**Hand-over after the customer visit**

The customer is a service company that equips semiconductor final-test floors and builds its own field equipment. They need a test head manipulator cart. One person pushes it under a handler with a test head on it, device side up, and lifts the head until the dock takes hold. The dock then pulls the head true.

- **Head:** 400 kg at most, 280 kg at least. Its two side mounting faces are 782 mm apart. Each takes six M6 screws, in two columns 204 mm apart and rows 120 mm apart, centred 17.5 mm below the turning axis. No part of the head lies more than 450 mm from that axis, and its centre of mass is within 10 mm of it.
- **Lift:** 250 mm, in 45 s or less. The handlers dock with the axis 620 to 720 mm above the floor.
- **Give in the dock:** 12 mm to each side and 3° of roll each way, at any height.
- **Turning:** a quarter turn by hand to reach the device side, plus 2° past each end. The head stays where it is left.
- **Safety:** the head must not sink if the air fails. Letting go of the control stops the lift. No powered rotating part may be within reach. Each cart is accepted with 500 kg on it.
- **Supply:** shop air at 6 bar through a DN 7.2 coupling. They want no mains lead.
- **Size without head:** 1,600 mm wide, 1,300 mm long, 320 kg.
- **Place:** dry, clean indoor floor.
- **Service:** drive units and bearings must be trade parts that their fitters can buy anywhere.

They want about 40 a year, each adapted to its order. It is an upper-middle product: reliability comes before price, but they will compare prices.

We are a steel fabrication and machining shop. This volume pays for no moulds or dies. Our tumbler takes pieces up to 300 mm; longer ones have their edges broken by hand.

# The design

## What 400 kg in a dock asks for

Each side of the head weighs 200 kg, or 1,962 N. The cart has to lift that, hold it without air, and still let a dock move it sideways, roll it and draw it up. The head also turns over, so a circle of 450 mm radius around its axis must stay empty. Three load cases count: 400 kg in use, 500 kg at acceptance, and a stalled drive pulling on one side alone.

## Lifting from behind the head

| Option | At the brief's limits | Result |
|---|---|---|
| Lift table under the head | With the axis at 620 mm, 170 mm is left under the head, and the table blocks the quarter turn | out |
| Mast with a carriage | Guides take 1,962 N m at 500 mm reach; side shift and roll need further slides | out |
| Rocking arms with counterweights | 400 kg × 500/250 = 800 kg of weights, against 320 kg allowed | out |
| Rocking arms, an air cylinder on each tail | 125 mm bore with a 32 mm rod pulls 6.9 kN, enough for 500 kg; but two cylinders do not keep step, and each needs a rod lock | out |
| Rocking arms, a screw on each tail | 3.9 kN a side; one motor keeps both in step | chosen |

The arms reach 500 mm forward and 250 mm back. A 500 mm tail would halve the screw force, but it makes the cart about 1,395 mm long. The pivots stand 710 mm high. From 18° down to 11° up, the tips travel from 555 to 805 mm.

The front axle is 486 mm ahead of the posts, so the head's axis is never more than 14 mm in front of it. Steering the rear castors therefore turns the head almost about its own middle.

## Arms that give sideways

Each arm is a welded box of 5 mm sheet, 50 mm wide. At the pivot it carries 981 N m. The two walls alone, less their 36 mm holes, see about 50 MPa.

Each arm rocks on a swivel that turns in its post. Stops at 1.85° give 16 mm at the tip, or 15 mm with the arm at its lowest. The tails then swing too, so each tail block rolls on a spindle and each strut stands on a ball. The 45 mm spindle sees 3,924 N × 132 mm / 8,946 mm³ = 58 MPa. A stalled motor on one tail raises that to about 230 MPa, which sets its size.

## Struts that hold down and float

Each strut is in tension. The jack's screw pulls a ram up against a coil spring inside a 120 mm tube. With 11.5 mm wire, 90.5 mm mean diameter and 14 working coils, the rate is 17 N/mm.

The float is 35 mm, and a head is set to the middle of it. So 17.5 mm each way at the tails is 35 mm at the tips. In opposite directions over 1,070 mm, that is 3.7° of roll. A cap on top of the strut moves the spring's seat, for 2.4 to 4.3 kN at half float. Heads of 280 to 400 kg need 2.7 to 3.9 kN, plus up to 0.4 kN for arms and plates, so the heaviest head takes the seat to the end of its travel.

## One air motor for two screws

Both jacks are trade 25 kN units with a Tr30 × 6 screw and a 6:1 worm: 1 mm of stroke for each worm turn. A cardan shaft in a standing guard tube joins them.

- **Needed:** 2,150 N m about the pivots, including arms and plates.
- **Given:** 8 N m × 2π × 0.25 efficiency / 1 mm = 12.6 kN, × 0.25 m = 3,100 N m.
- **Speed:** 240 rpm moves the tips at 8 mm/s, so 250 mm takes about 31 s.
- **Stall:** with the regulator locked at about 5 bar, some 10 N m, or 16 kN on one tail. The jack is rated for 25 kN.

The screw's lead angle is 4°, which holds only at rest. The motor therefore has a spring brake that air lifts. A safety nut runs unloaded under each bronze nut.

## Turning the head over

A handwheel jack swings a rocker on the right arm's pivot, and a rod links the rocker to the head's carrier. Rod and arm form a parallelogram, so the head keeps its attitude while it rises. The cranks are 176 mm long and start 42° above the horizontal. That centres the working range between the dead points, and the rod's lever never falls below 69 mm. An offset of 10 mm gives 39 N m, so the rod carries at most about 570 N. Disc springs on the rod let the dock trim the angle.

A hand leaning on the wheel, taken as 200 N, is caught by a bush in a tube around its shaft. The jack's worm still gets about 170 N sideways, but is spared 48 N m of bending.

## Materials and processes at 40 a year

| Pieces | Material | Process and what it asks |
|---|---|---|
| Legs, decks, lugs, crossbeam tray | S235, 6 mm | laser, bent, welded; walls and flanges folded from one blank leave fewer edges to brush |
| Posts, crossbeam | S355 tube | sawn, drilled or mitred |
| Post caps, tip and tail blocks, jack saddles | S355 | milled; the tail block's bearing seat is bored in one set-up |
| Arms | S235, 5 mm | laser, bent, welded; pivot seats cut in line afterwards |
| Swivels, rod, shaft parts | C45 | turned, then milled or drilled |
| Pivot pins, pivot flanges | C45, zinc plated | turned; milled |
| Strut tubes; rams and pistons | S235; S355 | sawn and slotted; turned |
| Spring seats | cast iron | turned and threaded |
| Carriers; rocker | S355 | laser, with pins or hubs welded in |
| Head plates, spacers | S235 | laser; sawn |
| Covers | DC01, 2 mm | laser, bent |
| Front wheels | PA6 | milled and turned from cast discs |

Bought in are the jacks, motor, castors, cardan joints, bearings, most bushes, valves and handwheel.

## Hoses

Air enters at the left post through a shut-off valve and the regulator. Six 8 mm hoses pass a clamp on the left arm, close to its pivot, where they move least. A spring-centred lever valve shuts the motor's lines when released. Two roller valves end the lift, and each still lets the motor drive back off it.

## Assembly and service

1. Weld and paint the frame and arms; fit wheels, castors and swivels.
2. Pin the arms on.
3. Build each strut on the bench. A long bolt winds in the spring and later lets it off. The spring is caged between the ram and its setting screw, so with the head off the lid opens without load.
4. Fit one strut at a time. The cardan shaft pushes together by 22 mm to pass its worm.
5. Fit the motor, covers and hoses, then the turning gear and the head's plates; set valves, regulator and springs.

## Check against the brief

- **Lift and docking height:** met, 250 mm, from 555 to 805 mm, around the 620 to 720 mm asked.
- **Lift time:** about 31 s calculated; to be tested.
- **500 kg acceptance:** to be tested. The rams then rest on their buffers, and the lift ends about 30 mm short of its top. We must ask the customer if that will do.
- **Pushed by one person:** to be tested with 400 kg on.
- **Head range:** to be tested at 400 kg, where the springs' seats have no travel left; stiffer springs must be worked out first.
- **Mounting faces and room:** met: plates 782 mm apart, six M6 threads in each at 204 × 120 mm, 17.5 mm below the axis. The axis stays about 520 mm up even when the head floats below its limit, so its 450 mm radius clears the floor by 70 mm.
- **Side give and roll:** side give met, at least 15 mm for 12 mm. Roll is 3.7° for 3° at both ends of the lift, but a float 3.5 mm off its middle uses up the spare, so at 400 kg it stays open until the springs are changed.
- **Quarter turn:** met, with 3° past each end, where 2° is needed. It takes about 118 turns of the wheel, the price of a jack that stays put: 10 mm of offset puts about 0.1 N m on the wheel, and its friction washers hold 0.2 N m.
- **Hold without air:** to be tested with the load on.
- **Stop on release:** to be tested. The lever valve shuts both lines, and the brake grips only once the motor has vented them; if that lags, the valve needs a vented centre.
- **DN 7.2 air coupling, no mains lead:** met, with a DN 7.2 plug and nothing electric.
- **Powered rotating parts out of reach:** to be tested with the guards on. Shafts and lift screws are enclosed. The front of the belt's cover reaches on past the motor plate's edge and leaves 3 mm open beside the jack. The pulley is about 10 mm behind it, where ISO 13857 asks for 2 mm; a front that ended short of the plate would leave a slot 8.5 mm wide, which asks for 80 mm. Under the front's lower edge 5.6 mm stays open, about 15 mm from the pulley, where 10 mm is asked for. The hand-driven turning screw stays open.
- **Size:** met, about 1,420 mm wide (limit 1,600) over the handle at full side shift, and 1,145 mm long (limit 1,300) while the bare plates turn.
- **Mass:** met, 275 kg of 320 kg.
- **Dry, clean floor:** the finishes suit a dry room, but the motor blows out into it; oil-free running or an exhaust filter must be settled.
- **Adapted to each order:** met by laser-cut head plates and spare M5 threads.
- **Trade parts:** met for the motor and nearly all bearings; the shaft guard's two plastic bushes and the bronze sleeve on the turning rod are our own. The jacks are trade types, but the lift jacks need a tapped screw end, and the turning jack a cross-drilled worm and four M5 threads in its side. The customer must be asked whether they accept these bushes and the machined jacks as spares from us. Each tail block and its cheeks are reamed together and must be replaced as a set.
- **Price:** not costed.

Three weak spots remain. The float has neither damper nor transport lock, so the head can bob while the cart rolls, and crush a hand between arm and post. Each strut must get a transport lock between ram and tube, opened before docking; its strength has to be worked out. The arms swing sideways unlocked too, and need locks as well. A head set to float more than about 20 mm also reaches the stop buffers before the valve for the top of the lift shuts, and the motor stalls there; that valve must then be set to shut earlier.

The model below has no strut or side locks yet. We will release no cart until they are in, and both they and the belt's cover have been tried. The question about spares can be settled meanwhile.

design.py (build123d, millimetres) builds the pieces and their assembly, and ends with product, the parts list, where each made piece names the folder of its shop programs. Its other words: bodies: what moves as one, the first standing still; joins: how the copies of a body hold; joints: a tree, each at 0 in the pose drawn; stops: copies that meet at the end of a range; loops: pins that close a linkage; couples: gears, screws, belts and cables; followers: pushed along until they touch; rolls: how it runs on the floor; springs: their two ends; cables: drawn only; order: each copy with the way it comes from, and how far; show: about six seconds of the product at work; along: threaded on before the wire is fixed; carries: the load of its use; yearly: how many are made in a year; spec: the ratings, loads, sizes and flows of such a product; drives: what moves each axis; tools: tool points with their payload; tolerances: datums, sizes and fits that matter, by piece. Part 1 of 5:

FILE: design.py
"""Low lever-arm cart for a semiconductor test head: 400 kg, 250 mm of lift.

Two arms rock on swivels in the posts. A screw jack that hangs on an adjustable spring holds each tail down; one air
motor turns both jacks through a guarded cardan shaft. A handwheel jack, a rocker and a sprung rod tumble the head.
x is crosswise, -y the open front, z up. Handed sizes are those of the right side.
"""
import math
from functools import cache

from build123d import *


LEFT, RIGHT = -1, 1
SIDES = (LEFT, RIGHT)
LEAD_IN, TIGHT = 0.6, 0.03  # dowels are driven into holes reamed so much under size
EDGE_BREAK = 0.3  # brushed on to the cut edges of sheet and tube that are too long for the tumbler
PITCH = {4: 0.7, 5: 0.8, 6: 1, 8: 1.25, 10: 1.5, 12: 1.75, 16: 2, 20: 2.5}
CORE = {4: 3.3, 5: 4.2, 6: 5, 8: 6.8, 10: 8.5, 12: 10.2, 16: 14}
CLEAR = {4: 4.5, 5: 5.5, 6: 6.6, 8: 9, 10: 11, 16: 17.5}
SINK = 2.24  # ISO 10642 head, in thread diameters
S235, S355, DC01, C45, FREE = "mild steel S235", "structural steel S355", "steel DC01", "steel C45", "free-cutting steel 11SMnPb30"
IRON, BRONZE, POM, PA6 = "cast iron", "phosphor bronze", "acetal (POM)", "PA6"

ARM_DROP = 12  # tips below level
ARM_LOW, ARM_HIGH = 18, 11  # where the limit valves shut, 250 mm apart at the tips
FLOAT, FLOAT_SWING = 35, 4.3  # a head floats halfway, so an arm can go so many degrees past either limit; 3 degrees of twist take 14 each way
SIDE_SWING = 1.85  # 15 mm of side shift each way, and 1 to spare
TUMBLE, TRIM = 90, 3
PLATE_LEAN = 9
LEFT_PLATE_TURN, TWIST, TIP_TILT = 5, 3, 3

# Frame
WIDTH = 1130
OUTER = WIDTH / 2
SHEET, SHEET_R = 6, 8
POST_W, POST_D, POST_BOTTOM, POST_TOP, TUBE_R = 60, 120, 30, 560, 9
POST_X, POST_Y = OUTER - POST_W / 2, POST_D / 2
POST_CORNER = POST_Y - TUBE_R + math.sqrt(TUBE_R ** 2 - (TUBE_R - SHEET) ** 2)  # where a plate flush with the side meets it
PLUG_D, PLUG_Z = 50, (105, 490)
SPARE_Y, SPARE_Z = 30, (174, 426)
CAP_H, CAP_SPIGOT, CAP_END_BEVEL, CAP_SIDE_BEVEL = 50, 40, 18, 6
CAP_SCREW_X, CAP_SCREW_Z = 14, 535
POST_BORE = (POST_W - 2 * SHEET, POST_D - 2 * SHEET)
SPIGOT, SPIGOT_R = (POST_BORE[0] - 2, POST_BORE[1] - 2.4), 7  # enters the smallest bore that EN 10219 allows
SPIGOT_Y = (-POST_BORE[1] / 2, SPIGOT[1] - POST_BORE[1] / 2)  # it lies against one wall
SLIT_W, LEG_SLITS, RIB_SLITS = 1.5, (48, (60, 160, 260)), (22, (24, 62), (110, 185, 260))  # left open between the stitch welds: length, middles
LEG_W, LEG_BOTTOM, LEG_HIGH, LEG_LOW, LEG_END = 80, 37, 232, 170, -350
FORK_BOTTOM, FORK_TOP, FORK_KNEE, TOE_Y, TOE_TOP, TOE_BOTTOM = 52, 154, -500, -640, 99, 34
AXLE_Y, AXLE_D, WHEEL_D, WHEEL_W, HUB_W = -486, 25, 250, 50, 60
WHEEL_X, AXLE_Z = OUTER - LEG_W / 2, WHEEL_D / 2
WHEEL_BEARING = (25, 52, 15)  # 6205
FLAG_T, FLAG_REACH, AXLE_L, AXLE_COLLAR, AXLE_CAP_T = 6, 38, LEG_W + 0.5, 32, 3
FOOT_Y, FOOT_Z, EAR_R, LUG_KNEE, LUG_TOP = 245, 72, 28, 188, 232
FOOT_SPACER, FOOT_FLANGE, FOOT_PLAY = 25, (37, 3), 0.5  # the spacers go in through the lugs, and clamp only the ball
BEAM, BEAM_BOTTOM, BEAM_CUT, DIP_Z = 120, 40, 125, 80
BEAM_TOP = BEAM_BOTTOM + BEAM
TRAY_LONG, TRAY_SHORT = 228, 195
TRAY_ROOM = 1.2  # between its flanges, for the scatter of tube, saddle and bends; the welds bridge it
DECK_X, DECK_W, DECK_FRONT, DECK_KNEE, DECK_BACK = 305, 220, -22, 66, 290
CASTOR_Y = 230
CASTOR_D = 160  # wheel diameter
CASTOR_W = 40  # tread width
CASTOR_H = 195  # total height, floor to plate top
CASTOR_PL = 140  # plate length
CASTOR_PW = 110  # plate width
CASTOR_PT = 4  # plate thickness
CASTOR_HX = 105  # bolt holes apart, along the plate's length
CASTOR_HY = 80  # bolt holes apart, along its width
CASTOR_HOLE = 11  # bolt hole
CASTOR_OFF = 55  # axle behind the swivel axis
CASTOR_HUB = 59  # hub length, between the fork's legs
CASTOR_AXLE = 12  # axle bolt
CASTOR_T = 4  # fork sheet thickness
CASTOR_RACE = 86  # diameter of the swivel bearing
CASTOR_RH = 14  # height of the swivel bearing
PEDAL_AT, PEDAL_THROW = (-CASTOR_OFF - 0.2 * CASTOR_D, 0.99 * CASTOR_D - CASTOR_H + 6), 15  # the brake pedal's rivet
DECK_TOP = CASTOR_H + SHEET
TOP_PLATE, TOP_PLATE_AT, TOP_PLATE_T, STUD_L = (170, 190), (10, -42), 15, 40

# Swivel and arm, about the pivot
PIVOT_Z = 710
SWIVEL_D, SWIVEL_W, SWIVEL_TOP, SWIVEL_BEVEL, JOURNAL = 72, 37, 29, 7, 35
SWIVEL_BUSH, PIVOT_BUSH, THRUST_WASHER = (35, 39, 30), (25, 28, 12), (32, 54, 1.5)  # composite plain bearings
BUSH_OVER, WASHER_RECESS = 0.04, 1  # bushes come so much over their seats; washers lie so deep in theirs
SWIVEL_BEARING, SWIVEL_RACE, SWIVEL_COLLAR = (35, 52, 12), 4.25, 4  # thrust ball bearing 51107; its housing washer has radial room, as the bushes centre the swivel
STOP_DEPTH, STOP_L, STOP_R = 8, SWIVEL_D + 4, 3.2  # the swivel's flats land on the walls of a pocket in the cap
CAP_TOP = POST_TOP + CAP_H
SWIVEL_FOOT = CAP_TOP - STOP_DEPTH + 1 - PIVOT_Z
BEARING_FLOOR = PIVOT_Z + SWIVEL_FOOT - SWIVEL_COLLAR - SWIVEL_BEARING[2]
ARM_W, ARM_T, ARM_R = 50, 5, 5
ARM_TOP, ARM_BACK, ARM_FRONT, ARM_KNEE, ARM_HEEL, ARM_CHIN, ARM_MOUTH = 45, 115, -480, (70, -78), -53, -45, -79
ARM_INSIDE = ARM_W - 2 * ARM_T
TIP, TAIL = 500, 250
FLANGE_T, FLANGE_BOSS, FLANGE_BOSS_D, FLANGE_SPAN, FLANGE_R, FLANGE_EAR = 7, 9, 38, 34, 26, 12
FLANGE_SPIGOT, FLANGE_SPIGOT_L, PIN_D, PIN_END = 36, 5.8, 30, 25  # the spigots carry the arm, and trap the pin by its shoulders
TIP_W, TIP_R, TIP_EDGE, TIP_NOSE, TONGUE_END, TONGUE_H, TONGUE_LEAD = ARM_INSIDE - 1, 45, 2.5, TIP + ARM_FRONT - 0.3, 138, 35, 3
TIP_FACE = ARM_INSIDE / 2  # the screws draw the tongue against the outer wall
TIP_SCREW_Y, TIP_SCREW_Z, SHEAR_PIN_Y, SHEAR_PIN_D = (-467, -423, -377), 25, -398, 20
TOP_SCREW_Y, UNDER_SCREW_Y = (58, -77, -133, -400), (-120, -280, -440)
ARM_HOLES = ((0, -36), (-70, 0), (-200, 0), (-335, 0))  # M5, for options
BALL = (20, 42, 25, 16, 35.5)  # spherical plain bearing GEH 20: bore, outside, ball width, ring width, ball
BALL_THROAT, BALL_GROOVE = 39.1, (44.5, 1.85)  # DIN 472 groove
CORE_D, CORE_FRONT, CORE_BACK = 80, 64, ARM_BACK + 3  # the core lies under the arm's top, and its collar against the arm's end
SPINDLE_D, SPINDLE_FILLET, SPINDLE_END = 45, 2, 183
TAIL_BEARING, TAIL_RACE, TAIL_WASHER, TAIL_RING = (45, 62, 25), 50, (52, 78, 2), (45, 65, 3)  # needle bearings NKI 45/25
RACE_GRIP = 0.025  # n5: the journal is ground for the bearings' inner rings
TAIL_W, TAIL_H, TAIL_FRONT, TAIL_BACK, TAIL_RECESS, TAIL_BEVEL, TAIL_CHIN = 106, 90, 119, 179, 6, 6, 10
CHEEK_T, CHEEK_H, CHEEK_NOSE, CHEEK_HOLE_Y, CHEEK_HOLE_Z, CHEEK_DOWEL_L = 12, 96, 22, (134, 166), 35, 26
TRUNNION_D, TRUNNION_BUSH = 16, 22

# Lift jack, about the trunnions
JACK_W, JACK_FRONT, JACK_BACK, JACK_BOTTOM, JACK_TOP = 105, -54, 76, 12, 90
JACK_HOLE_X, JACK_HOLE_Y, JACK_SIDE_HOLES, JACK_SIDE_DEPTH = 40.5, (-42, 64), 22, 11
WORM_Y, WORM_Z, WORM_D, WORM_END, WORM_RATIO = 45, 51, 16, 84, 6
SCREW_D, SCREW_LEAD, SCREW_END, END_WASHER = 30, 6, -268, (13, 37, 3)  # Tr30 x 6; the washer on its end keeps it in the nuts
SADDLE_BOTTOM, SADDLE_R, SADDLE_BORE = -24, 3, 46
BOOT_ROOM, BOOT_FLOOR = 102, -12  # the boot folds up into the saddle
BOOT_ROOT, BOOT_CREST, BOOT_FOLDS, BOOT_WALL, BOOT_CUFF, BOOT_BEAD = 62, 96, 8, 0.6, 7, (52, 2.5)  # 25 long when folded flat
STOP_SLEEVE, STOP_BUFFER = (38, 58, 20), (42, 56, 6)  # bore, outside, length: with a head that floats low, the nut cap lands on the buffer before the top valve shuts and before the boot is flat
STOP_SPIGOT = 3  # holds the buffer under the sleeve
KEY, KEY_L, KEY_X = 5, 16, 74

# Strut, up from the foot bolt
STRUT_D, STRUT_WALL, STRUT_BOTTOM, STRUT_TOP = 120, 7.5, 46, 506
EYE_W, EYE_R, EYE_FLANGE, EYE_SCREW = 44, 27, (44, 32, 46), (12, 35)
STRUT_BORE = STRUT_D - 2 * STRUT_WALL
LID_SPIGOT, LID_TOP, LID_SCREW_Z, LID_SCREWS = 486, 508, 495, 6
PRELOAD_TOP, PRELOAD_BEVEL, PRELOAD_SCREW_Z, PRELOAD_SCREW_ANGLE = 524, (12, 6), 513.5, 141
NECK_D, NECK_TOP = 72, 532
# The spring is caged between ram and preload screw, so that lid and nut cap come off without load. The draw bolt winds it in and lets it off.
BASE_TOP, BASE_HOLE, PISTON_Z, PISTON_T, PISTON_PILOT, DRAW_BOLT_L = 64, 32, 66, 16, 5, 160
RAM_D, RAM_BORE, RAM_TOP, RAM_HEAD, RAM_THREAD, RAM_PLUG, RAM_DOWEL_R = 50, 40, 514, 11, (66, 1.5), (44, 12, 25), 15
RAM_BUSH, BUFFER, BUFFER_RING = (RAM_D, 55, 40), (RAM_D, 66, 4), (RAM_D, 62, 3)  # a buffer ends the float each way
NUT_D, NUT_L, NUT_FLANGE_D, NUT_FLANGE, NUT_PCD, SAFETY_L, SAFETY_GAP = 38, 48, 60, 12, 50, 24, 3
SPRING_WIRE, SPRING_D, SPRING_COILS, SPRING_FREE, SPRING_FITTED = 11.5, 102, 14, 495, 280
PRELOAD_THREAD, PRELOAD_BORE, PRELOAD_COLLAR, CUP_D = (72, 3), 52, (98, 11), 82
SEAT_T, SEAT_TRAVEL, KEY_SLOT = 17, (-18, 90), 10.4
SPRING_FOOT = PISTON_Z + PISTON_T
SEAT_Z = SPRING_FOOT + SPRING_FITTED
PRELOAD_END, CUP_FLOOR = SEAT_Z + SEAT_TRAVEL[0], RAM_TOP - RAM_HEAD - BUFFER[2]
NUT_TOP = RAM_TOP + NUT_FLANGE
BAND_Z, BAND_W, BAND_T = (255, 430), 25, 1.2
RAIL_W, RAIL_T, GUARD_X, GUARD_Y, GUARD_Z, GUARD_SCREW_Z = 20, 5, 110, (-32, 86), (108, 494), (142, 476)
LIMIT_Z, BAR_X, BAR_Y, BAR_W, BAR_T, BAR_HEAD = (231, 410), 93, 45, 20, 8, (25, 57)
CAM_Z, CAM_L, CAM_H, CAM_RAMP, LIMIT_SPAN = -332.5, 48, 5, 9, (-25, 45)  # the valves shut 125 mm of stroke apart
LIMIT_SLOTS, BAR_SCREW_Z, BAR_HEAD_H = ((168, 305), (376, 428)), -6, 20
BAR_GUIDE_T, BAR_PLAY = 12, 0.3

# Cardan shaft
CARDAN_X, CARDAN_D, CARDAN_HALF = 98, 32, 34
SHAFT_D, SHAFT_WALL, SHAFT_HALF, GUARD_BUSH = 50, 2, 305, (25, 3)  # the tube is a guard, and stands still on two bushes
SOCKET_D, SOCKET_L, STUB_L, BAR_IN_SOCKET, PLUNGE = 30, 75, 75, 19.5, (-20, 22)
BOOT_COLLAR = (76, 38, 32.5)  # flange, bore, length
BOOT_T, CUFF, CUFF_GRIP, CLIP_T = 1, 9, 0.2, 0.8
STRETCH, BEAD_SQUEEZE = 0.96, 0.5  # soft rings that have no clip are made so much smaller than their seats, and the bead thicker than its groove

# Motor and valve box, about the left trunnions
COVER, COVER_R = 2, 2.5
BOX_OUT, BOX_IN, BOX_BACK, BOX_STEP, BOX_SHOULDER, BOX_NOSE = -90, 175, 198, 92, 7, -58
FLOOR_T, BOX_H, SKIRT_BOTTOM, SKIRT_BEVEL = 4, 60, -8.5, 35
BOX_FLOOR = JACK_TOP + FLOOR_T
MOTOR_Y, MOTOR_Z, MOTOR_D, MOTOR_L, MOTOR_PCD, MOTOR_PLATE_T = 141, 23, 76, 175, 60, 6
MOTOR_SPIGOT, TAKE_UP = 30, (-4, 2)  # the motor slides so far along the belt
PULLEY_D, PULLEY_X, PULLEY_W, BELT_W = 46.6, -62, 21, 15  # HTD 5M, 30 teeth
LEVER_X, LEVER_Y, LEVER_Z, VALVE_PORTS = -22, 172, 146, (-33, -11, 11, 33)
MOTOR_PORTS = (82, 104)
HOSE_D, HOSE_PITCH, ENTRY, ENTRY_Z = 8, 20, (76, 36), 124
CLAMP_X, CLAMP_T, CLAMP_Y, CLAMP_H = 35, 20, (8, 108), 90
CLAMP_HOSE_Y, CLAMP_SCREW_Y, CLAMP_MIDDLE = (16, 28, 40, 64, 76, 100), (52, 88), CLAMP_X + CLAMP_T / 2
HOSE_HOLES, SUPPLY_HOSE, TIED_HOSES = (0, 5, 1, 2, 3, 4), 4, (0, 2, 5)  # each hose's way into the box, from the front of the clamp back
CHECK_D, CHECK_L, TIE_W = 13, 32, 3.6
INLET_Z, EXHAUST_Z = 371, 505

# Carriers, about the tip ball
CRANK = (-132, 117)
CARRIER_X, CARRIER_T, CARRIER_W, CARRIER_HOLE_Z, CRANK_R = 52, 12, 42, 107, 21
SPACER_W, SPACER_T, SPACER_H = 68, 30, 250
PLATE_X = CARRIER_X + CARRIER_T + SPACER_W
PLATE_W, PLATE_TOP, PLATE_BOTTOM, PLATE_T, PLATE_R, PLATE_PITCH = 240, 125, -160, 12, 20, 50

# Tumble gear
ROCKER_X, ROCKER_T, ROCKER_TAIL, ROCKER_HUB, YOKE_HUB = -47, 12, (59, 59), (42, 36), (40, 34)  # hubs: outside, spigot
ROCKER_BUSH, YOKE_BUSH, ROCKER_PIN, CRANK_PIN = (25, 28, 20), (25, 28, 25), (30, 26), (28, 24)  # pins: body, spigot
YOKE, YOKE_D, YOKE_FLAT, YOKE_T, SLEEVE_D, SLEEVE_L, YOKE_BORE = 56, 45, -28.5, 14, 30, 18, 33
ROD_D, ROD_CORE, ROD_GIVE, STACK_L, STACK_DISCS, ROD_FRONT = 25, 20, 7, 35, 16, 456
STACK_NUT, STACK_THREAD, STACK_WASHER, STACK_DRAW = (36, 27), (24, 1.5), (21, 37, 3), 15  # the discs go on loose, and the nut then draws them up
EYE_BALL, EYE_BORE, EYE_BALL_W = 28.58, 16, 21  # rod ends M16, ISO 12240-4 series K
TRIM_X, TRIM_Z, TRIM_W, TRIM_Y, TRIM_BOTTOM, TRIM_H = 452, 436, 72, (-31, 49), 14, 62
TRIM_WORM, TRIM_SCREW, TRIM_LEAD, TRIM_RATIO, TRIM_HOLES = (25, 45), 18, 4, 4, (26, (-21, 39))
TRIM_SADDLE_W, TRIM_NECK, EYE_PLAY, COLLAR_D, COLLAR_H = 92, 12, 3, 36, 13
BRACKET_Y, BRACKET_Z, BRACKET_KNEE, BRACKET_SCREW = 13, (285, 452), 398, (44, (300, 328, 356, 384))
HANDWHEEL_D, HANDWHEEL_X, HANDLE_ANGLE = 160, 188, 65
OUTRIGGER_D, OUTRIGGER_BUSH, OUTRIGGER_FLANGE, OUTRIGGER_HOLES = 25, (18, 20, 20), 44, 16
DRAG_WASHER, DRAG_SPRING, SLIP_HUB = (18.2, 26, 1.5), (19, 25, 3), (34, 10, 24)  # 0.2 N m of drag holds the handwheel, which slips at 3.5 N m


# ---------------------------------------------------------------- seats: z points out of the face, as a screw's head does
WAYS = {"+X": (1, 0, 0), "-X": (-1, 0, 0), "+Y": (0, 1, 0), "-Y": (0, -1, 0), "+Z": (0, 0, 1), "-Z": (0, 0, -1)}


def seat(x, y, z, way="+Z"):
    way = Vector(WAYS.get(way, way))
    return Plane((x, y, z), x_dir=(0, 1, 0) if way.X else (1, 0, 0), z_dir=way).location


def sunk(seats, depth):
    return [at * Pos(0, 0, -depth) for at in seats]


def mirrored(at, side, about="x"):
    """The same place on the other side, for a piece that is symmetric in its own x, y or z."""
    if side == RIGHT:
        return at
    plane, flip = Plane(at), lambda v: Vector(-v.X, v.Y, v.Z)
    return Plane(flip(plane.origin), flip(plane.x_dir) * (-1 if about == "x" else 1), flip(plane.z_dir) * (-1 if about == "z" else 1)).location


def handed(seats, side):
    return [mirrored(at, side) for at in seats]


def arm_bottom(y):
    return ARM_KNEE[1] + (ARM_CHIN - ARM_KNEE[1]) * (ARM_KNEE[0] - y) / (ARM_KNEE[0] - ARM_FRONT)


ARM_TAPER = Vector(0, ARM_FRONT - ARM_KNEE[0], ARM_CHIN - ARM_KNEE[1]).normalized()
ARM_UNDER = Vector(0, -ARM_TAPER.Z, ARM_TAPER.Y)
CAP_SCREWS = [seat(s * CAP_SCREW_X, -POST_Y, CAP_SCREW_Z, "-Y") for s in SIDES]
PLUGS = [seat(POST_W / 2, 0, z, "+X") for z in PLUG_Z]
BRACKET_SCREWS = [seat(-POST_W / 2 - SHEET, BRACKET_SCREW[0], z, "-X") for z in BRACKET_SCREW[1]]
INLET_SCREWS = [seat(s * 13, POST_Y + 36, INLET_Z + s * 13, "+Y") for s in SIDES]
CASTOR_BOLTS = [seat(a * CASTOR_HX / 2, b * CASTOR_HY / 2, CASTOR_H - CASTOR_PT, "-Z") for a in SIDES for b in SIDES]
TOP_PLATE_STUDS = [seat(x, TOP_PLATE_AT[1] + s * 78, DECK_TOP + TOP_PLATE_T) for x in (2, 82) for s in SIDES]
FLANGE_SCREWS = [seat(0, s * FLANGE_SPAN, FLANGE_T) for s in SIDES]
TIP_SCREWS = [seat(ARM_W / 2, y, s * TIP_SCREW_Z, "+X") for y in TIP_SCREW_Y for s in SIDES]
TOP_SCREWS = [seat(0, y, ARM_TOP) for y in TOP_SCREW_Y]
UNDER_SCREWS = [seat(0, y, arm_bottom(y), ARM_UNDER) for y in UNDER_SCREW_Y]
CLAMP_SCREWS = [seat(CLAMP_X + CLAMP_T, y, 0, "+X") for y in CLAMP_SCREW_Y]
CHEEK_SCREWS = [seat(TAIL_W / 2 + CHEEK_T, y, s * CHEEK_HOLE_Z, "+X") for y in CHEEK_HOLE_Y for s in SIDES]
CHEEK_DOWELS = [seat(TAIL_W / 2 + CHEEK_T, y, 0, "+X") for y in CHEEK_HOLE_Y]
JACK_HOLES = [(s * JACK_HOLE_X, y) for s in SIDES for y in JACK_HOLE_Y]
JACK_SIDE = [(WORM_Y + a * JACK_SIDE_HOLES, WORM_Z + b * JACK_SIDE_HOLES) for a in SIDES for b in SIDES]
EYE_SCREWS = [seat(a * EYE_SCREW[0], b * EYE_SCREW[1], EYE_FLANGE[1], "-Z") for a in SIDES for b in SIDES]
LID_SEATS = [Rot(0, 0, k * 360 / LID_SCREWS) * seat(STRUT_D / 2, 0, LID_SCREW_Z, "+X") for k in range(LID_SCREWS)]
NUT_DOWELS = [seat(s * NUT_PCD / 2, 0, RAM_TOP) for s in SIDES]
NUT_NIPPLE = seat(0, -NECK_D / 2, RAM_TOP + NUT_FLANGE / 2, "-Y")
RAM_DOWEL = seat(RAM_DOWEL_R, 0, SPRING_FOOT)
PISTON_KEY, SEAT_KEY = seat(0, STRUT_BORE / 2 - 0.5, PISTON_Z + PISTON_T / 2, "+Y"), seat(0, STRUT_BORE / 2 - 1, SEAT_Z + SEAT_T / 2, "+Y")
PRELOAD_SCREWS, SPANNER_HOLES = ([Rot(0, 0, PRELOAD_SCREW_ANGLE + a + turn) * seat(STRUT_D / 2, 0, PRELOAD_SCREW_Z, "+X") for a in (0, 180)] for turn in (0, 90))
COLLAR_SCREWS = [seat(s * JACK_SIDE_HOLES, s * JACK_SIDE_HOLES, SHEET) for s in SIDES]
SHOULDER_SCREWS = [seat(BOX_OUT + 22, BOX_SHOULDER, BOX_FLOOR + z, "-Y") for z in (8, 27)]
STACK_SCREW = seat(0, STACK_NUT[0] / 2, STACK_NUT[1] - 6, "+Y")
GUARD_SCREWS = [seat(GUARD_X, 0, z, "+X") for z in GUARD_SCREW_Z]
LIMIT_SCREWS = [seat(GUARD_X, 0, z + s * 10, "+X") for z in LIMIT_Z for s in SIDES]
BAR_SCREWS = [seat(BAR_X + BAR_T / 2, y, BAR_SCREW_Z, "+X") for y in (BAR_HEAD[0] + 8, BAR_HEAD[1] - 8)]
BAR_GUIDE_SCREW = seat(STRUT_D / 2, 0, GUARD_SCREW_Z[1], "-X")
TRUNNION_SCREWS = [seat(s * 42, 0, BOOT_FLOOR, "-Z") for s in SIDES]
LIMIT_PORTS = [(BAR_X - 20, z + port) for z in LIMIT_Z for port in LIMIT_SPAN]
MOTOR_SCREWS = [seat(-JACK_W / 2 - MOTOR_PLATE_T, MOTOR_Y + MOTOR_PCD / 2 * math.cos(a), MOTOR_Z + MOTOR_PCD / 2 * math.sin(a), "-X") for a in map(math.radians, range(45, 360, 90))]
LID_POSTS = [(BOX_OUT + 12, BOX_SHOULDER + 12), (BOX_OUT + 12, BOX_BACK - 12), (BOX_IN - 12, BOX_BACK - 12), (BOX_IN - 12, BOX_STEP + 12), (JACK_W / 2 - 12, BOX_STEP + 12), (JACK_W / 2 - 12, BOX_NOSE + 36)]
VALVE_SCREWS = [seat(LEVER_X + s * 32, LEVER_Y + 6, JACK_TOP, "-Z") for s in SIDES]
ENTRY_HOLES = [(k * HOSE_PITCH, ENTRY_Z + s * 8) for s in (1, -1) for k in (-1, 0, 1)]
HOSE_ENTRIES = [ENTRY_HOLES[k] for k in HOSE_HOLES]
HOSE_CRESTS = [Plane(((x + CLAMP_MIDDLE) / 2 - 6, 0.8 * y - 232, z + 16 - 0.2 * y), z_dir=(0.25, -1, -0.7)).location for (x, z), y in zip(HOSE_ENTRIES, CLAMP_HOSE_Y)]
CARRIER_SCREWS = [seat(-CARRIER_X, 0, s * CARRIER_HOLE_Z, "+X") for s in SIDES]
PLATE_SCREWS = [seat(-PLATE_X - PLATE_T, 0, k * PLATE_PITCH, "-X") for k in range(-2, 3)]
ROD_COVER_SCREWS = [seat(YOKE / 2 + COVER, 0, s * 15, "+X") for s in SIDES]
TRIM_SCREWS = [seat(s * TRIM_HOLES[0], y, -TRIM_BOTTOM + 2, "-Z") for s in SIDES for y in TRIM_HOLES[1]]
OUTRIGGER_SCREWS = [seat(TRIM_W / 2 + SHEET, TRIM_WORM[0] + a * OUTRIGGER_HOLES, TRIM_WORM[1] + b * OUTRIGGER_HOLES, "+X") for a in SIDES for b in SIDES]

# ---------------------------------------------------------------- turned pieces: outside and bore as (diameter, from, to)
GROOVE_50, GROOVE_45, GROOVE_35, GROOVE_25, GROOVE_16 = (47, 2.15), (42.5, 2), (33, 1.6), (23.9, 1.3), (15.2, 1.1)  # DIN 471


def grooved(d, start, end, groove, at):
    return [(d, start, at), (groove[0], at, at + groove[1]), (d, at + groove[1], end)]


HUB_SPACER_L, AXLE_SHOULDER = HUB_W - 2 * WHEEL_BEARING[2] - 0.2, (LEG_W - HUB_W) / 2 - 0.1
WHEEL_SPACER_L, FOOT_SPACER_L = AXLE_L - AXLE_SHOULDER - HUB_W - 0.2, (POST_W - BALL[2]) / 2 + FOOT_PLAY
SWIVEL_CLIP = POST_TOP - CAP_SPIGOT - PIVOT_Z - GROOVE_35[1] - 0.3
TAIL_RING_Y = TAIL_BACK - TAIL_RECESS + TAIL_WASHER[2] + 0.1
TAIL_CLIP = TAIL_RING_Y + TAIL_RING[2]
BUFFER_Z = PRELOAD_END - FLOAT - BUFFER[2]
STOP_END = -STOP_SLEEVE[2] - STOP_SPIGOT
RAM_CLIP, RAM_FOOT, COLLAR_FOOT = BUFFER_Z - BUFFER_RING[2] - GROOVE_50[1], SPRING_FOOT + RAM_PLUG[1], LID_SPIGOT - PRELOAD_COLLAR[1]
PIN_OUT = ARM_W / 2 + FLANGE_BOSS
PIN_SHOULDER = ARM_W / 2 - FLANGE_SPIGOT_L - 0.2
PIN_SEAT = [(PIN_D - 0.03, -PIN_SHOULDER, PIN_SHOULDER), (PIN_END - 0.04, PIN_SHOULDER, PIN_OUT)]
HUB_IN, YOKE_HUB_IN, HUB_OUT = -PIN_OUT - 58, -PIN_OUT - 30, -PIN_OUT - 0.2
TRIM_EYE_X = TRIM_X - POST_X
TAIL_PIN_CLIP = ROCKER_X - TRIM_EYE_X + EYE_BALL_W / 2 + EYE_PLAY
OUTRIGGER_ENDS = (TRIM_W / 2 + 2, HANDWHEEL_X - DRAG_SPRING[2] - 2 * DRAG_WASHER[2])
OUTRIGGER_SEAT = OUTRIGGER_ENDS[1] - OUTRIGGER_BUSH[2]
STACK_END = SLEEVE_L / 2 + STACK_L
ROD_SHOULDER = STACK_END + STACK_WASHER[2] + STACK_DRAW
WORM_SPAN = POST_X - CARDAN_X  # from the middle to each cardan's centre
SHAFT_END, SOCKET_X = WORM_SPAN - 14, SHAFT_HALF + 0.5
TURNED = {
    "axle": ([(20, 2 - FLAG_T, 0), (AXLE_COLLAR, 0, AXLE_SHOULDER), (AXLE_D - 0.01, AXLE_SHOULDER, AXLE_L)], []),
    "wheel spacer": ([(AXLE_COLLAR, -WHEEL_SPACER_L, 0), (AXLE_COLLAR + 4, 0, AXLE_CAP_T)], [(AXLE_D + 0.2, -WHEEL_SPACER_L, 0), (CLEAR[10], 0, AXLE_CAP_T)]),
    "hub spacer": ([(AXLE_COLLAR, 0, 3), (44, 3, HUB_SPACER_L - 3), (AXLE_COLLAR, HUB_SPACER_L - 3, HUB_SPACER_L)], [(AXLE_D + 0.2, 0, HUB_SPACER_L)]),
    "wheel": ([(WHEEL_D, -HUB_W / 2, HUB_W / 2)], [(WHEEL_BEARING[1] - 0.09, -HUB_W / 2, WHEEL_BEARING[2] - HUB_W / 2), (45, WHEEL_BEARING[2] - HUB_W / 2, HUB_W / 2 - WHEEL_BEARING[2]), (WHEEL_BEARING[1] - 0.09, HUB_W / 2 - WHEEL_BEARING[2], HUB_W / 2)]),
    "swivel": ([*grooved(JOURNAL - 0.05, SWIVEL_CLIP - 5, SWIVEL_FOOT - SWIVEL_COLLAR, GROOVE_35, SWIVEL_CLIP), (SWIVEL_BEARING[1], SWIVEL_FOOT - SWIVEL_COLLAR, SWIVEL_FOOT), (SWIVEL_D, SWIVEL_FOOT, SWIVEL_TOP)], []),
    "left pivot pin": ([(PIN_END - 0.04, -PIN_OUT, -PIN_SHOULDER), *PIN_SEAT], []),
    "right pivot pin": ([*grooved(PIN_END - 0.04, HUB_IN - 6, -PIN_SHOULDER, GROOVE_25, HUB_IN - 1.5), *PIN_SEAT], []),
    "shear pin": ([(SHEAR_PIN_D - 0.03, -ARM_W + 0.5, 0), (36, 0, 3)], []),
    "tail spindle": ([(CORE_D, CORE_FRONT, CORE_BACK), *grooved(SPINDLE_D + RACE_GRIP, CORE_BACK, SPINDLE_END, GROOVE_45, TAIL_CLIP)], []),
    "foot spacer": ([(FOOT_SPACER, 0, FOOT_SPACER_L), (FOOT_FLANGE[0], FOOT_SPACER_L, FOOT_SPACER_L + FOOT_FLANGE[1])], [(20.2, 0, FOOT_SPACER_L + FOOT_FLANGE[1])]),
    "strut base": ([(STRUT_BORE - 0.4, STRUT_BOTTOM, BASE_TOP)], [(BASE_HOLE, STRUT_BOTTOM, BASE_TOP)]),
    "piston": ([(STRUT_BORE - 1, PISTON_Z, SPRING_FOOT), (SPRING_D - 2 * SPRING_WIRE - 2, SPRING_FOOT, SPRING_FOOT + PISTON_PILOT)], [(CLEAR[16], PISTON_Z, SPRING_FOOT), (RAM_PLUG[0], SPRING_FOOT, SPRING_FOOT + PISTON_PILOT)]),
    "ram plug": ([(RAM_PLUG[0] - 0.2, SPRING_FOOT, RAM_FOOT), (RAM_BORE - 0.4, RAM_FOOT, RAM_FOOT + RAM_PLUG[2])], []),
    "ram": ([*grooved(RAM_D - 0.06, RAM_FOOT, RAM_TOP - RAM_HEAD, GROOVE_50, RAM_CLIP), (RAM_THREAD[0], RAM_TOP - RAM_HEAD, RAM_TOP)], [(RAM_BORE, RAM_FOOT, RAM_TOP)]),
    "nut cap": ([(NECK_D, RAM_TOP - RAM_HEAD, NECK_TOP)], [(RAM_THREAD[0], RAM_TOP - RAM_HEAD, RAM_TOP + 3), (RAM_THREAD[0] - RAM_THREAD[1], RAM_TOP + 3, NUT_TOP), (RAM_BORE, NUT_TOP, NECK_TOP)]),
    "spring seat": ([(STRUT_BORE - 2, SEAT_Z, SEAT_Z + SEAT_T)], [(PRELOAD_THREAD[0], SEAT_Z, SEAT_Z + SEAT_T)]),
    "preload screw": ([(PRELOAD_THREAD[0], PRELOAD_END, COLLAR_FOOT), (PRELOAD_COLLAR[0], COLLAR_FOOT, LID_SPIGOT), (CUP_D - 0.2, LID_SPIGOT, PRELOAD_TOP)],
                      [(PRELOAD_BORE, PRELOAD_END, CUP_FLOOR - RAM_BUSH[2]), (RAM_BUSH[1], CUP_FLOOR - RAM_BUSH[2], CUP_FLOOR), (NECK_D + 1.5, CUP_FLOOR, PRELOAD_TOP)]),
    "strut lid": ([(STRUT_BORE - 0.4, LID_SPIGOT, STRUT_TOP), (STRUT_D, STRUT_TOP, LID_TOP)], [(CUP_D, LID_SPIGOT, LID_TOP)]),
    "preload cap": ([(STRUT_D, LID_TOP + 0.5, PRELOAD_TOP)], [(CUP_D, LID_TOP + 0.5, PRELOAD_TOP)]),
    "stop sleeve": ([(STOP_BUFFER[0], STOP_END, -STOP_SLEEVE[2]), (STOP_SLEEVE[1], -STOP_SLEEVE[2], -BOOT_BEAD[1]), (BOOT_BEAD[0], -BOOT_BEAD[1], 0), (SADDLE_BORE + 0.06, 0, 15)], [(STOP_SLEEVE[0], STOP_END, 15)]),
    "shaft bar": ([(WORM_D, -SHAFT_END, SOCKET_X + BAR_IN_SOCKET)], []),
    "shaft socket": ([(SOCKET_D, 0, SOCKET_L)], [(WORM_D, 0, SOCKET_L)]),
    "shaft stub": ([(WORM_D - 0.04, 0, STUB_L)], []),
    "guard bush": ([(SHAFT_D - 2 * SHAFT_WALL + 0.08, -GUARD_BUSH[0], -GUARD_BUSH[1]), (SHAFT_D, -GUARD_BUSH[1], 0)], [(WORM_D + 0.3, -GUARD_BUSH[0], 0)]),
    "boot collar": ([(BOOT_COLLAR[0], 0, SHEET), (SHAFT_D, SHEET, BOOT_COLLAR[2])], [(44.4, 0, 3.5), (BOOT_COLLAR[1], 3.5, BOOT_COLLAR[2])]),
    "tip pin": ([(24, -CARRIER_X - CARRIER_T + 2, -CARRIER_X), (31, -CARRIER_X, -BALL[2] / 2 - 4), (25, -BALL[2] / 2 - 4, -BALL[2] / 2), (BALL[0] - 0.02, -BALL[2] / 2, BALL[2] / 2 - 0.3)], []),
    "tip cap": ([(26, 0, 7)], []),
    "crank pin": ([(CRANK_PIN[1], -CARRIER_X - CARRIER_T + 2, -CARRIER_X), (CRANK_PIN[0], -CARRIER_X, -EYE_BALL_W / 2 - 3), (19, -EYE_BALL_W / 2 - 3, -EYE_BALL_W / 2), (EYE_BORE - 0.02, -EYE_BALL_W / 2, EYE_BALL_W / 2 - 0.3)], []),
    "rocker hub": ([(ROCKER_HUB[0], HUB_IN, ROCKER_X), (ROCKER_HUB[1], ROCKER_X, HUB_OUT)], [(ROCKER_BUSH[1], HUB_IN, HUB_OUT)]),
    "yoke hub": ([(YOKE_HUB[0], YOKE_HUB_IN, ROCKER_X), (YOKE_HUB[1], ROCKER_X, HUB_OUT)], [(YOKE_BUSH[1], YOKE_HUB_IN, HUB_OUT)]),
    "rocker tail pin": ([(ROCKER_PIN[1], -ROCKER_T + 2, 0), (ROCKER_PIN[0], 0, TAIL_PIN_CLIP - EYE_BALL_W - 2 * EYE_PLAY), *grooved(EYE_BORE - 0.04, TAIL_PIN_CLIP - EYE_BALL_W - 2 * EYE_PLAY, TAIL_PIN_CLIP + 4, GROOVE_16, TAIL_PIN_CLIP)], []),
    "yoke": ([*grooved(PIN_END - 0.04, YOKE_HUB_IN - 6, HUB_OUT + 0.1, GROOVE_25, YOKE_HUB_IN - 1.5), (34, HUB_OUT + 0.1, -YOKE / 2), (YOKE_D, -YOKE / 2, YOKE / 2)], []),
    "sleeve": ([(SLEEVE_D, -SLEEVE_L / 2, SLEEVE_L / 2)], [(ROD_CORE, -SLEEVE_L / 2, SLEEVE_L / 2)]),
    "rod": ([(ROD_CORE - 0.06, -STACK_END, ROD_SHOULDER), (STACK_THREAD[0], ROD_SHOULDER, ROD_SHOULDER + STACK_NUT[1] + 4), (ROD_D, ROD_SHOULDER + STACK_NUT[1] + 4, ROD_FRONT)], []),
    "stack nut": ([(STACK_NUT[0], 0, STACK_NUT[1])], [(STACK_THREAD[0], 0, STACK_NUT[1])]),
    "outrigger": ([(OUTRIGGER_D, *OUTRIGGER_ENDS)], [(19, OUTRIGGER_ENDS[0], OUTRIGGER_SEAT), (OUTRIGGER_BUSH[1], OUTRIGGER_SEAT, OUTRIGGER_ENDS[1])]),
    "handwheel shaft": ([(OUTRIGGER_BUSH[0], TRIM_W / 2 + 3, HANDWHEEL_X), (13.97, HANDWHEEL_X, HANDWHEEL_X + 28)], []),
}


# ---------------------------------------------------------------- features
def profile(steps, outside=True):
    """(radius, z) along one side of a turned piece; each outer corner that has the room gets its lead-in."""
    way, points = 1 if outside else -1, []
    for k, (d, start, end) in enumerate(steps):
        for z, other, inward in ((start, steps[k - 1] if k else None, 1), (end, steps[k + 1] if k + 1 < len(steps) else None, -1)):
            edge = other is None or way * (d - other[0]) > 3 * LEAD_IN and other[2] - other[1] > 2.5
            corner = [(d / 2 - way * LEAD_IN, z), (d / 2, z + inward * LEAD_IN)] if edge else [(d / 2, z)]
            points += corner[::inward]
    return points


def outline(points, plane=Plane.XY):
    """A closed outline; a third number rounds that corner."""
    with BuildSketch(plane) as sketch:
        Polygon(*[p[:2] for p in points], align=None)
        for x, y, r in (p for p in points if len(p) == 3 and p[2]):
            fillet(sketch.vertices().sort_by_distance((x, y, 0))[0], r)
    return sketch.sketch


def strip(points, t, r):
    """The section of bent sheet, as an outline: t thick, to the left of the points, with inside radius r."""
    path = [Vector(p) for p in points]
    ways = [(b - a).normalized() for a, b in zip(path, path[1:])]
    near, far = [], []
    for p, before, after in zip(path, [ways[0], *ways], [*ways, ways[-1]]):
        turn, mean = before.cross(after).Z, before + after
        q = p + Vector(-mean.Y, mean.X) * t / (1 + before.dot(after))
        near.append((p.X, p.Y, r + t * (turn > 0) if abs(turn) > 1e-6 else 0))
        far.append((q.X, q.Y, r + t * (turn < 0) if abs(turn) > 1e-6 else 0))
    return near + far[::-1]


def slab(plane, points, start, end, mode=Mode.ADD):
    extrude(outline(points, plane.offset(start)), amount=end - start, dir=plane.z_dir, mode=mode)


def block(x, y, z, mode=Mode.ADD):
    with Locations((sum(x) / 2, sum(y) / 2, sum(z) / 2)):
        Box(*(abs(b - a) for a, b in (x, y, z)), mode=mode)


def rectangle(x, y, r=0):
    return [(x[0], y[0], r), (x[1], y[0], r), (x[1], y[1], r), (x[0], y[1], r)]


def about(size):
    return -size / 2, size / 2


def spin(points, mode=Mode.ADD, plane=Plane.XZ):
    revolve(outline(points, plane), Axis(plane.origin, plane.y_dir), mode=mode)


def turn(name):
    outside, bore = TURNED[name]
    spin(profile(outside) + (profile(bore, False)[::-1] if bore else [(0, outside[-1][2]), (0, outside[0][1])]))


def bevel(d, top, wide, high):
    spin([(d / 2 - wide, top), (d / 2, top), (d / 2, top - high)], Mode.SUBTRACT)


def boss(seats, d, start, end, mode=Mode.ADD):
    with Locations(*sunk(seats, -(start + end) / 2)):
        Cylinder(d / 2, end - start, mode=mode)


def drill(seats, d, depth, mouth=0):
    """Holes; mouth is the diameter of a countersink or lead-in."""
    boss(seats, d, -depth, 2, Mode.SUBTRACT)
    if mouth:
        with Locations(*sunk(seats, (mouth - d) / 4)):
            Cone(d / 2, mouth / 2, (mouth - d) / 2, mode=Mode.SUBTRACT)


def ream(seats, d, depth):
    drill(seats, d, depth, d + 2 * LEAD_IN)


def tap(seats, size, depth):
    """Blind tapped holes, drilled two pitches deeper."""
    drill(seats, size, depth)
    drill(seats, CORE[size], depth + 2 * PITCH[size])


def countersink(seats, size, depth):
    drill(seats, CLEAR[size], depth, SINK * size)


def flange(start, end, out, up, t, r, length):
    """A square bend along the edge from start to end of a sheet's outer face, toward up; length is measured outside."""
    start, out, up = Vector(start), Vector(out), Vector(up)
    plane = Plane(start, x_dir=out, z_dir=out.cross(up))
    run = (Vector(end) - start).dot(plane.z_dir)
    slab(plane, strip([(-1, 0), (r + t, 0), (r + t, length)], t, r), *sorted((0, run)))


def brush(piece, t):
    """Breaks the edges along the cut faces of sheet t thick; the brush passes over the smallest steps."""
    across = lambda edge: edge.geom_type == GeomType.LINE and math.isclose(edge.length, t, abs_tol=0.001)
    cut_faces = [face for face in piece.faces() if any(map(across, face.edges()))]
    chamfer([edge for face in cut_faces for edge in face.edges() if edge.length > 6 * EDGE_BREAK and not across(edge)], EDGE_BREAK)


def ball_seat(at, half):
    """The seat of a spherical bearing in an eye 2 x half wide: a shoulder behind it and a circlip before it."""
    drill([at], BALL_THROAT, 2 * half)
    ream([at], BALL[1], half + BALL[3] / 2)
    boss([at], BALL_GROOVE[0], BALL[3] / 2 - half, BALL[3] / 2 - half + BALL_GROOVE[1], Mode.SUBTRACT)


def ring(bore, outside, length):
    with BuildPart() as piece:
        spin(rectangle((bore / 2, outside / 2), (0, length)))
    return piece.part


def turned(name):
    with BuildPart() as piece:
        turn(name)
    return piece.part


# ---------------------------------------------------------------- frame
def post(side, as_cut):
    with BuildPart() as piece:
        slab(Plane.XY, rectangle(about(POST_W), about(POST_D), TUBE_R), POST_BOTTOM, POST_TOP)
        slab(Plane.XY, rectangle(*map(about, POST_BORE), TUBE_R - SHEET), POST_BOTTOM, POST_TOP, Mode.SUBTRACT)
        if not as_cut:
            chamfer(piece.faces().filter_by(Axis.Z).edges(), EDGE_BREAK)
        drill(handed(PLUGS, side), PLUG_D, SHEET)
        drill(handed([seat(POST_W / 2, s * SPARE_Y, z, "+X") for s in SIDES for z in SPARE_Z], side), 5, SHEET)  # M5, for options
        countersink([Rot(0, 0, 90 - 90 * side) * at for at in CAP_SCREWS], 6, SHEET)
        if side == RIGHT:
            drill(sunk(BRACKET_SCREWS, SHEET), 6, SHEET)
        else:
            drill(sunk(INLET_SCREWS, 36), 5, SHEET)
            drill([seat(0, POST_Y, EXHAUST_Z, "+Y")], 16, SHEET)  # the exhaust blows into the post
            drill([seat(POST_W / 2, s * 18, CAP_SCREW_Z - 25, "+X") for s in SIDES], 10, SHEET)
    return piece.part


def make_left_post(as_cut=False):
    return post(LEFT, as_cut)


def make_right_post(as_cut=False):
    return post(RIGHT, as_cut)


def make_post_foot():  # carries the leg's bottom flange across the post; the exhaust leaves by its hole
    with BuildPart() as foot:
        slab(Plane.XY, rectangle(about(SPIGOT[0]), SPIGOT_Y, SPIGOT_R), LEG_BOTTOM, LEG_BOTTOM + SHEET)
        drill([seat(0, 0, LEG_BOTTOM + SHEET)], 20, SHEET)
    return foot.part


STOP_WAIST = SWIVEL_W / 2 / math.cos(math.radians(SIDE_SWING))
STOP_MOUTH = STOP_WAIST + STOP_L / 2 * math.tan(math.radians(SIDE_SWING))
STOP_POCKET = [corner for s in SIDES for corner in ((s * STOP_MOUTH, -s * STOP_L / 2, STOP_R), (s * STOP_WAIST, 0), (s * STOP_MOUTH, s * STOP_L / 2, STOP_R))]


def make_post_cap():
    """Two screws draw its spigot against one wall of the post; then it is welded all round."""
    top, low = CAP_TOP, POST_TOP - CAP_SPIGOT
    with BuildPart() as cap:
        slab(Plane.XY, rectangle(about(POST_W), about(POST_D), TUBE_R), POST_TOP, top)
        for s in SIDES:
            slab(Plane.YZ, [(s * (POST_Y - CAP_END_BEVEL), top), (s * POST_Y, top), (s * POST_Y, top - CAP_END_BEVEL)], -POST_W, POST_W, Mode.SUBTRACT)
            slab(Plane.XZ, [(s * (POST_W / 2 - CAP_SIDE_BEVEL), top), (s * POST_W / 2, top), (s * POST_W / 2, top - CAP_SIDE_BEVEL)], -POST_D, POST_D, Mode.SUBTRACT)
        slab(Plane.XY, rectangle(about(SPIGOT[0]), SPIGOT_Y, SPIGOT_R), low, POST_TOP)  # spigot
        slab(Plane.XY, STOP_POCKET, top - STOP_DEPTH, top, Mode.SUBTRACT)
        drill([seat(0, 0, top)], SWIVEL_BEARING[1] + 1, top - BEARING_FLOOR)
        ream([seat(0, 0, BEARING_FLOOR), seat(0, 0, low, "-Z")], SWIVEL_BUSH[1], BEARING_FLOOR - low)
        tap(sunk(CAP_SCREWS, SHEET), 6, 17)
    return cap.part


LEG_SLOPE = Vector(0, LEG_END + POST_Y, LEG_LOW - LEG_HIGH).normalized()
LEG_UP = Vector(0, LEG_SLOPE.Z, -LEG_SLOPE.Y)
FORK = [(LEG_END, FORK_BOTTOM), (TOE_Y + SHEET, FORK_BOTTOM), (TOE_Y + SHEET, TOE_TOP), (FORK_KNEE, FORK_TOP, 40), (LEG_END, FORK_TOP)]


def leg_shell(side, as_cut):
    """The outer cheek, with the leg's top and bottom folded from it."""
    bend = SHEET + SHEET_R
    drop = bend / LEG_UP.Z
    rear, front = Vector(LEG_W / 2, -POST_Y, LEG_HIGH - drop), Vector(LEG_W / 2, LEG_END, LEG_LOW - drop)
    with BuildPart() as shell:
        slab(Plane.YZ, [(-POST_Y, LEG_BOTTOM + bend), (LEG_END, LEG_BOTTOM + bend), *FORK, (LEG_END, front.Z), (-POST_Y, rear.Z)], LEG_W / 2 - SHEET, LEG_W / 2)
        block((LEG_W / 2 - SHEET, LEG_W / 2), (-POST_Y, -POST_CORNER), (LEG_BOTTOM + bend + 2, rear.Z - 2))  # cheek and top run on to the post, for their welds
        flange(rear, front + LEG_SLOPE * -0.25, LEG_UP, (-1, 0, 0), SHEET, SHEET_R, LEG_W - SHEET)
        slab(Plane(rear, (1, 0, 0), LEG_UP), rectangle((SHEET - LEG_W, -bend - 2), (0, SHEET_R * LEG_SLOPE.Z / LEG_SLOPE.Y)), SHEET_R, bend)
        flange((LEG_W / 2, -POST_Y, LEG_BOTTOM + bend), (LEG_W / 2, LEG_END, LEG_BOTTOM + bend), (0, 0, -1), (-1, 0, 0), SHEET, SHEET_R, LEG_W - SHEET)
        for middle in LEG_SLITS[1]:
            slab(Plane(rear, (1, 0, 0), LEG_UP), rectangle((-LEG_W, SHEET + SLIT_W - LEG_W), (-middle - LEG_SLITS[0] / 2, LEG_SLITS[0] / 2 - middle)), 0, 2 * bend, Mode.SUBTRACT)
        drill([seat(LEG_W / 2, AXLE_Y, AXLE_Z, "+X")], AXLE_COLLAR + 0.3, SHEET)
        if not as_cut:
            brush(shell, SHEET)
        drill([seat(LEG_W / 2, y, z, "+X") for y in (-520, -550) for z in (68, 105)] + [seat(LEG_W / 2, -320, z, "+X") for z in (68, 145)], 5, SHEET, mouth=5 + 2 * EDGE_BREAK)
        if side == LEFT:
            mirror(about=Plane.YZ, mode=Mode.REPLACE)
    return shell.part


def make_left_leg_shell(as_cut=False):
    return leg_shell(LEFT, as_cut)


def make_right_leg_shell(as_cut=False):
    return leg_shell(RIGHT, as_cut)

def make_leg_cheek(as_cut=False):
    with BuildPart() as cheek:
        slab(Plane.YZ, [(-POST_Y, LEG_BOTTOM), (LEG_END, LEG_BOTTOM), *FORK, (LEG_END, LEG_LOW), (-POST_Y, LEG_HIGH)], *about(SHEET))
        drill([seat(SHEET / 2, AXLE_Y, AXLE_Z, "+X")], AXLE_COLLAR + 0.3, SHEET)
        if not as_cut:
            brush(cheek, SHEET)
        drill([seat(SHEET / 2, AXLE_Y + FLAG_REACH, AXLE_Z, "+X")], 6, SHEET)
        drill([seat(SHEET / 2, AXLE_Y + k * 55, 78, "+X") for k in (-1, 0, 1)], 5, SHEET)
    return cheek.part


def make_leg_filler():  # closes the leg beside the post
    with BuildPart() as filler:
        slab(Plane.XZ, rectangle(about(LEG_W - POST_W + TUBE_R - SHEET), (BEAM_TOP - TUBE_R, LEG_HIGH - SHEET / LEG_UP.Z + SHEET * LEG_UP.Y / LEG_UP.Z)), POST_Y, POST_Y + SHEET)
    return filler.part


def make_toe_guard():
    with BuildPart() as guard:
        slab(Plane.YZ, strip([(TOE_Y, TOE_TOP), (TOE_Y, TOE_BOTTOM), (TOE_Y + 38, TOE_BOTTOM - 9)], SHEET, SHEET_R), *about(LEG_W))
    return guard.part


def make_lug_plate():
    with BuildPart() as lug:
        slab(Plane.YZ, [(POST_CORNER, LUG_TOP), (POST_CORNER, LEG_BOTTOM), (LUG_KNEE, LEG_BOTTOM), (LUG_KNEE, FOOT_Z - EAR_R), (FOOT_Y, FOOT_Z - EAR_R), (FOOT_Y, FOOT_Z + EAR_R), (LUG_KNEE, FOOT_Z + EAR_R), (POST_Y, LUG_TOP)], *about(SHEET))
        boss([seat(0, FOOT_Y, FOOT_Z, "+X")], 2 * EAR_R, *about(SHEET))
        drill([seat(SHEET / 2, FOOT_Y, FOOT_Z, "+X")], FOOT_SPACER + 0.4, SHEET)
        drill([seat(SHEET / 2, y, z, "+X") for y in (126, 156) for z in (68, 105)], 5, SHEET)
    return lug.part


LUG_SLOPE = Vector(0, LUG_KNEE - POST_Y, FOOT_Z + EAR_R - LUG_TOP)


def make_lug_cover():
    with BuildPart() as cover:
        block(about(POST_W - 2 * SHEET), (SHEET * -LUG_SLOPE.Z / LUG_SLOPE.Y + 0.1, LUG_SLOPE.length), (-SHEET, 0))
    return cover.part


def make_beam():
    end = POST_X - POST_W / 2 - BEAM_CUT
    with BuildPart() as beam:
        slab(Plane.YZ, rectangle(about(BEAM), about(BEAM), TUBE_R), -BEAM / 2, end)
        slab(Plane.YZ, rectangle(about(BEAM - 2 * SHEET), about(BEAM - 2 * SHEET), TUBE_R - SHEET), -BEAM / 2, end, Mode.SUBTRACT)
        slab(Plane.XZ, [(-BEAM / 2, -BEAM / 2), (BEAM / 2, BEAM / 2), (-BEAM / 2, BEAM / 2)], -BEAM, BEAM, Mode.SUBTRACT)
    return beam.part


def make_beam_saddle(as_cut=False):
    """Closes the dip in the crossbeam, under the head's cables."""
    low, high = DIP_Z - SHEET, BEAM_TOP - 4
    foot, crest = (BEAM_CUT + z - BEAM_BOTTOM - BEAM / 2 for z in (low, high))
    with BuildPart() as saddle:
        slab(Plane.XZ, strip([(-crest, high), (-foot, low), (foot, low), (crest, high)], SHEET, SHEET_R), *about(BEAM))
        if not as_cut:
            brush(saddle, SHEET)
    return saddle.part


def make_beam_tray(as_cut=False):
    half, low = (BEAM + TRAY_ROOM) / 2 + SHEET, BEAM_BOTTOM - SHEET
    with BuildPart() as tray:
        slab(Plane.YZ, strip([(-half, DIP_Z), (-half, low), (half, low), (half, DIP_Z)], SHEET, SHEET_R), -TRAY_LONG, TRAY_LONG)
        for s in SIDES:
            slab(Plane.XZ, [(s * TRAY_SHORT, DIP_Z), (s * TRAY_LONG, DIP_Z), (s * TRAY_LONG, BEAM_BOTTOM + SHEET_R + 2)], -BEAM, BEAM, Mode.SUBTRACT)
        if not as_cut:
            brush(tray, SHEET)
    return tray.part


DECK_UNDER = [(DECK_FRONT, BEAM_TOP), (DECK_KNEE, CASTOR_H), (DECK_BACK, CASTOR_H)]


def deck(side, as_cut):
    with BuildPart() as piece:
        slab(Plane.YZ, strip([(y - CASTOR_Y, z) for y, z in DECK_UNDER], SHEET, SHEET_R), *about(DECK_W))
        if not as_cut:
            brush(piece, SHEET)
        drill(sunk(CASTOR_BOLTS, CASTOR_PT), CLEAR[10], SHEET)
        drill(handed(sunk(TOP_PLATE_STUDS, TOP_PLATE_T), side), 8, SHEET)
    return piece.part


def make_left_deck(as_cut=False):
    return deck(LEFT, as_cut)


def make_right_deck(as_cut=False):
    return deck(RIGHT, as_cut)


def make_deck_rib():  # the castor's pedal swings under it
    toe, under = DECK_FRONT + 12, CASTOR_H - 25
    slope = math.atan2(CASTOR_H - BEAM_TOP, DECK_KNEE - DECK_FRONT)
    length, on_slope, on_top = RIB_SLITS
    with BuildPart() as rib:
        slab(Plane.YZ, [(toe, BEAM_TOP), (toe, BEAM_TOP + 12 * math.tan(slope)), (*DECK_UNDER[1], SHEET_R), DECK_UNDER[2], (DECK_BACK, under), (108, under, 20), (82, 100), (BEAM / 2, 100), (BEAM / 2, BEAM_TOP, TUBE_R - 1)], *about(SHEET))
        with BuildSketch(Plane.YZ):
            with Locations([(DECK_FRONT + (12 + along) * math.cos(slope), BEAM_TOP + (12 + along) * math.sin(slope)) for along in on_slope]):
                Rectangle(length, 2 * SLIT_W, rotation=math.degrees(slope))
            with Locations([(y, CASTOR_H) for y in on_top]):
                Rectangle(length, 2 * SLIT_W)
        extrude(amount=SHEET, both=True, mode=Mode.SUBTRACT)
    return rib.part


def make_top_plate():
    """Backs the castor's bolts. Turned over, it suits the other side."""
    (x, y), (w, d) = TOP_PLATE_AT, TOP_PLATE
    with BuildPart() as plate:
        slab(Plane.XY, rectangle((x - w / 2, x + w / 2), (y - d / 2, y + d / 2), 3), *about(TOP_PLATE_T))
        drill([seat(at.position.X, at.position.Y, TOP_PLATE_T / 2) for at in CASTOR_BOLTS], 10, TOP_PLATE_T)
        drill([seat(at.position.X, at.position.Y, TOP_PLATE_T / 2) for at in TOP_PLATE_STUDS], CLEAR[8], TOP_PLATE_T)
    return plate.part


WHEEL_DISH = [(37, HUB_W / 2), (43, 10, 14), (98, 10, 14), (106, WHEEL_W / 2)]  # (radius, z, corner radius) from hub to rim
WHEEL_EDGE = 6


def make_wheel():
    half = [*WHEEL_DISH, (WHEEL_D / 2, WHEEL_W / 2, WHEEL_EDGE)]
    with BuildPart() as wheel:
        spin(half + [(r, -z, *c) for r, z, *c in half[::-1]] + profile(TURNED["wheel"][1], False))
    return wheel.part


def make_axle():
    with BuildPart() as axle:
        turn("axle")
        tap([seat(0, 0, AXLE_L)], 10, 20)
    return axle.part


def make_axle_flag():
    with BuildPart() as flag:
        with BuildSketch():
            with Locations((0, FLAG_REACH / 2 - 4)):
                SlotCenterToCenter(FLAG_REACH - 8, 42, rotation=90)
        extrude(amount=FLAG_T)
        drill([seat(0, 0, FLAG_T)], 20.2, FLAG_T)
        drill([seat(0, FLAG_REACH, FLAG_T)], CLEAR[6], FLAG_T)
    return flag.part


def make_wheel_spacer():  # goes in through the outer cheek, after the wheel
    return turned("wheel spacer")


def make_hub_spacer():  # the wheel's bore keeps it in line
    return turned("hub spacer")


# ---------------------------------------------------------------- swivels and arms
def make_swivel():
    flats = [seat(s * SWIVEL_W / 2, 0, 0, (s, 0, 0)) for s in SIDES]
    with BuildPart() as swivel:
        turn("swivel")
        bevel(SWIVEL_D, SWIVEL_TOP, SWIVEL_BEVEL, SWIVEL_BEVEL)
        for s in SIDES:
            block((s * SWIVEL_W / 2, s * SWIVEL_D), about(2 * SWIVEL_D), (SWIVEL_FOOT, SWIVEL_TOP), Mode.SUBTRACT)
        drill(flats, THRUST_WASHER[1] + 0.3, WASHER_RECESS)
        ream(sunk(flats, WASHER_RECESS), PIN_D, SWIVEL_W)
    return swivel.part
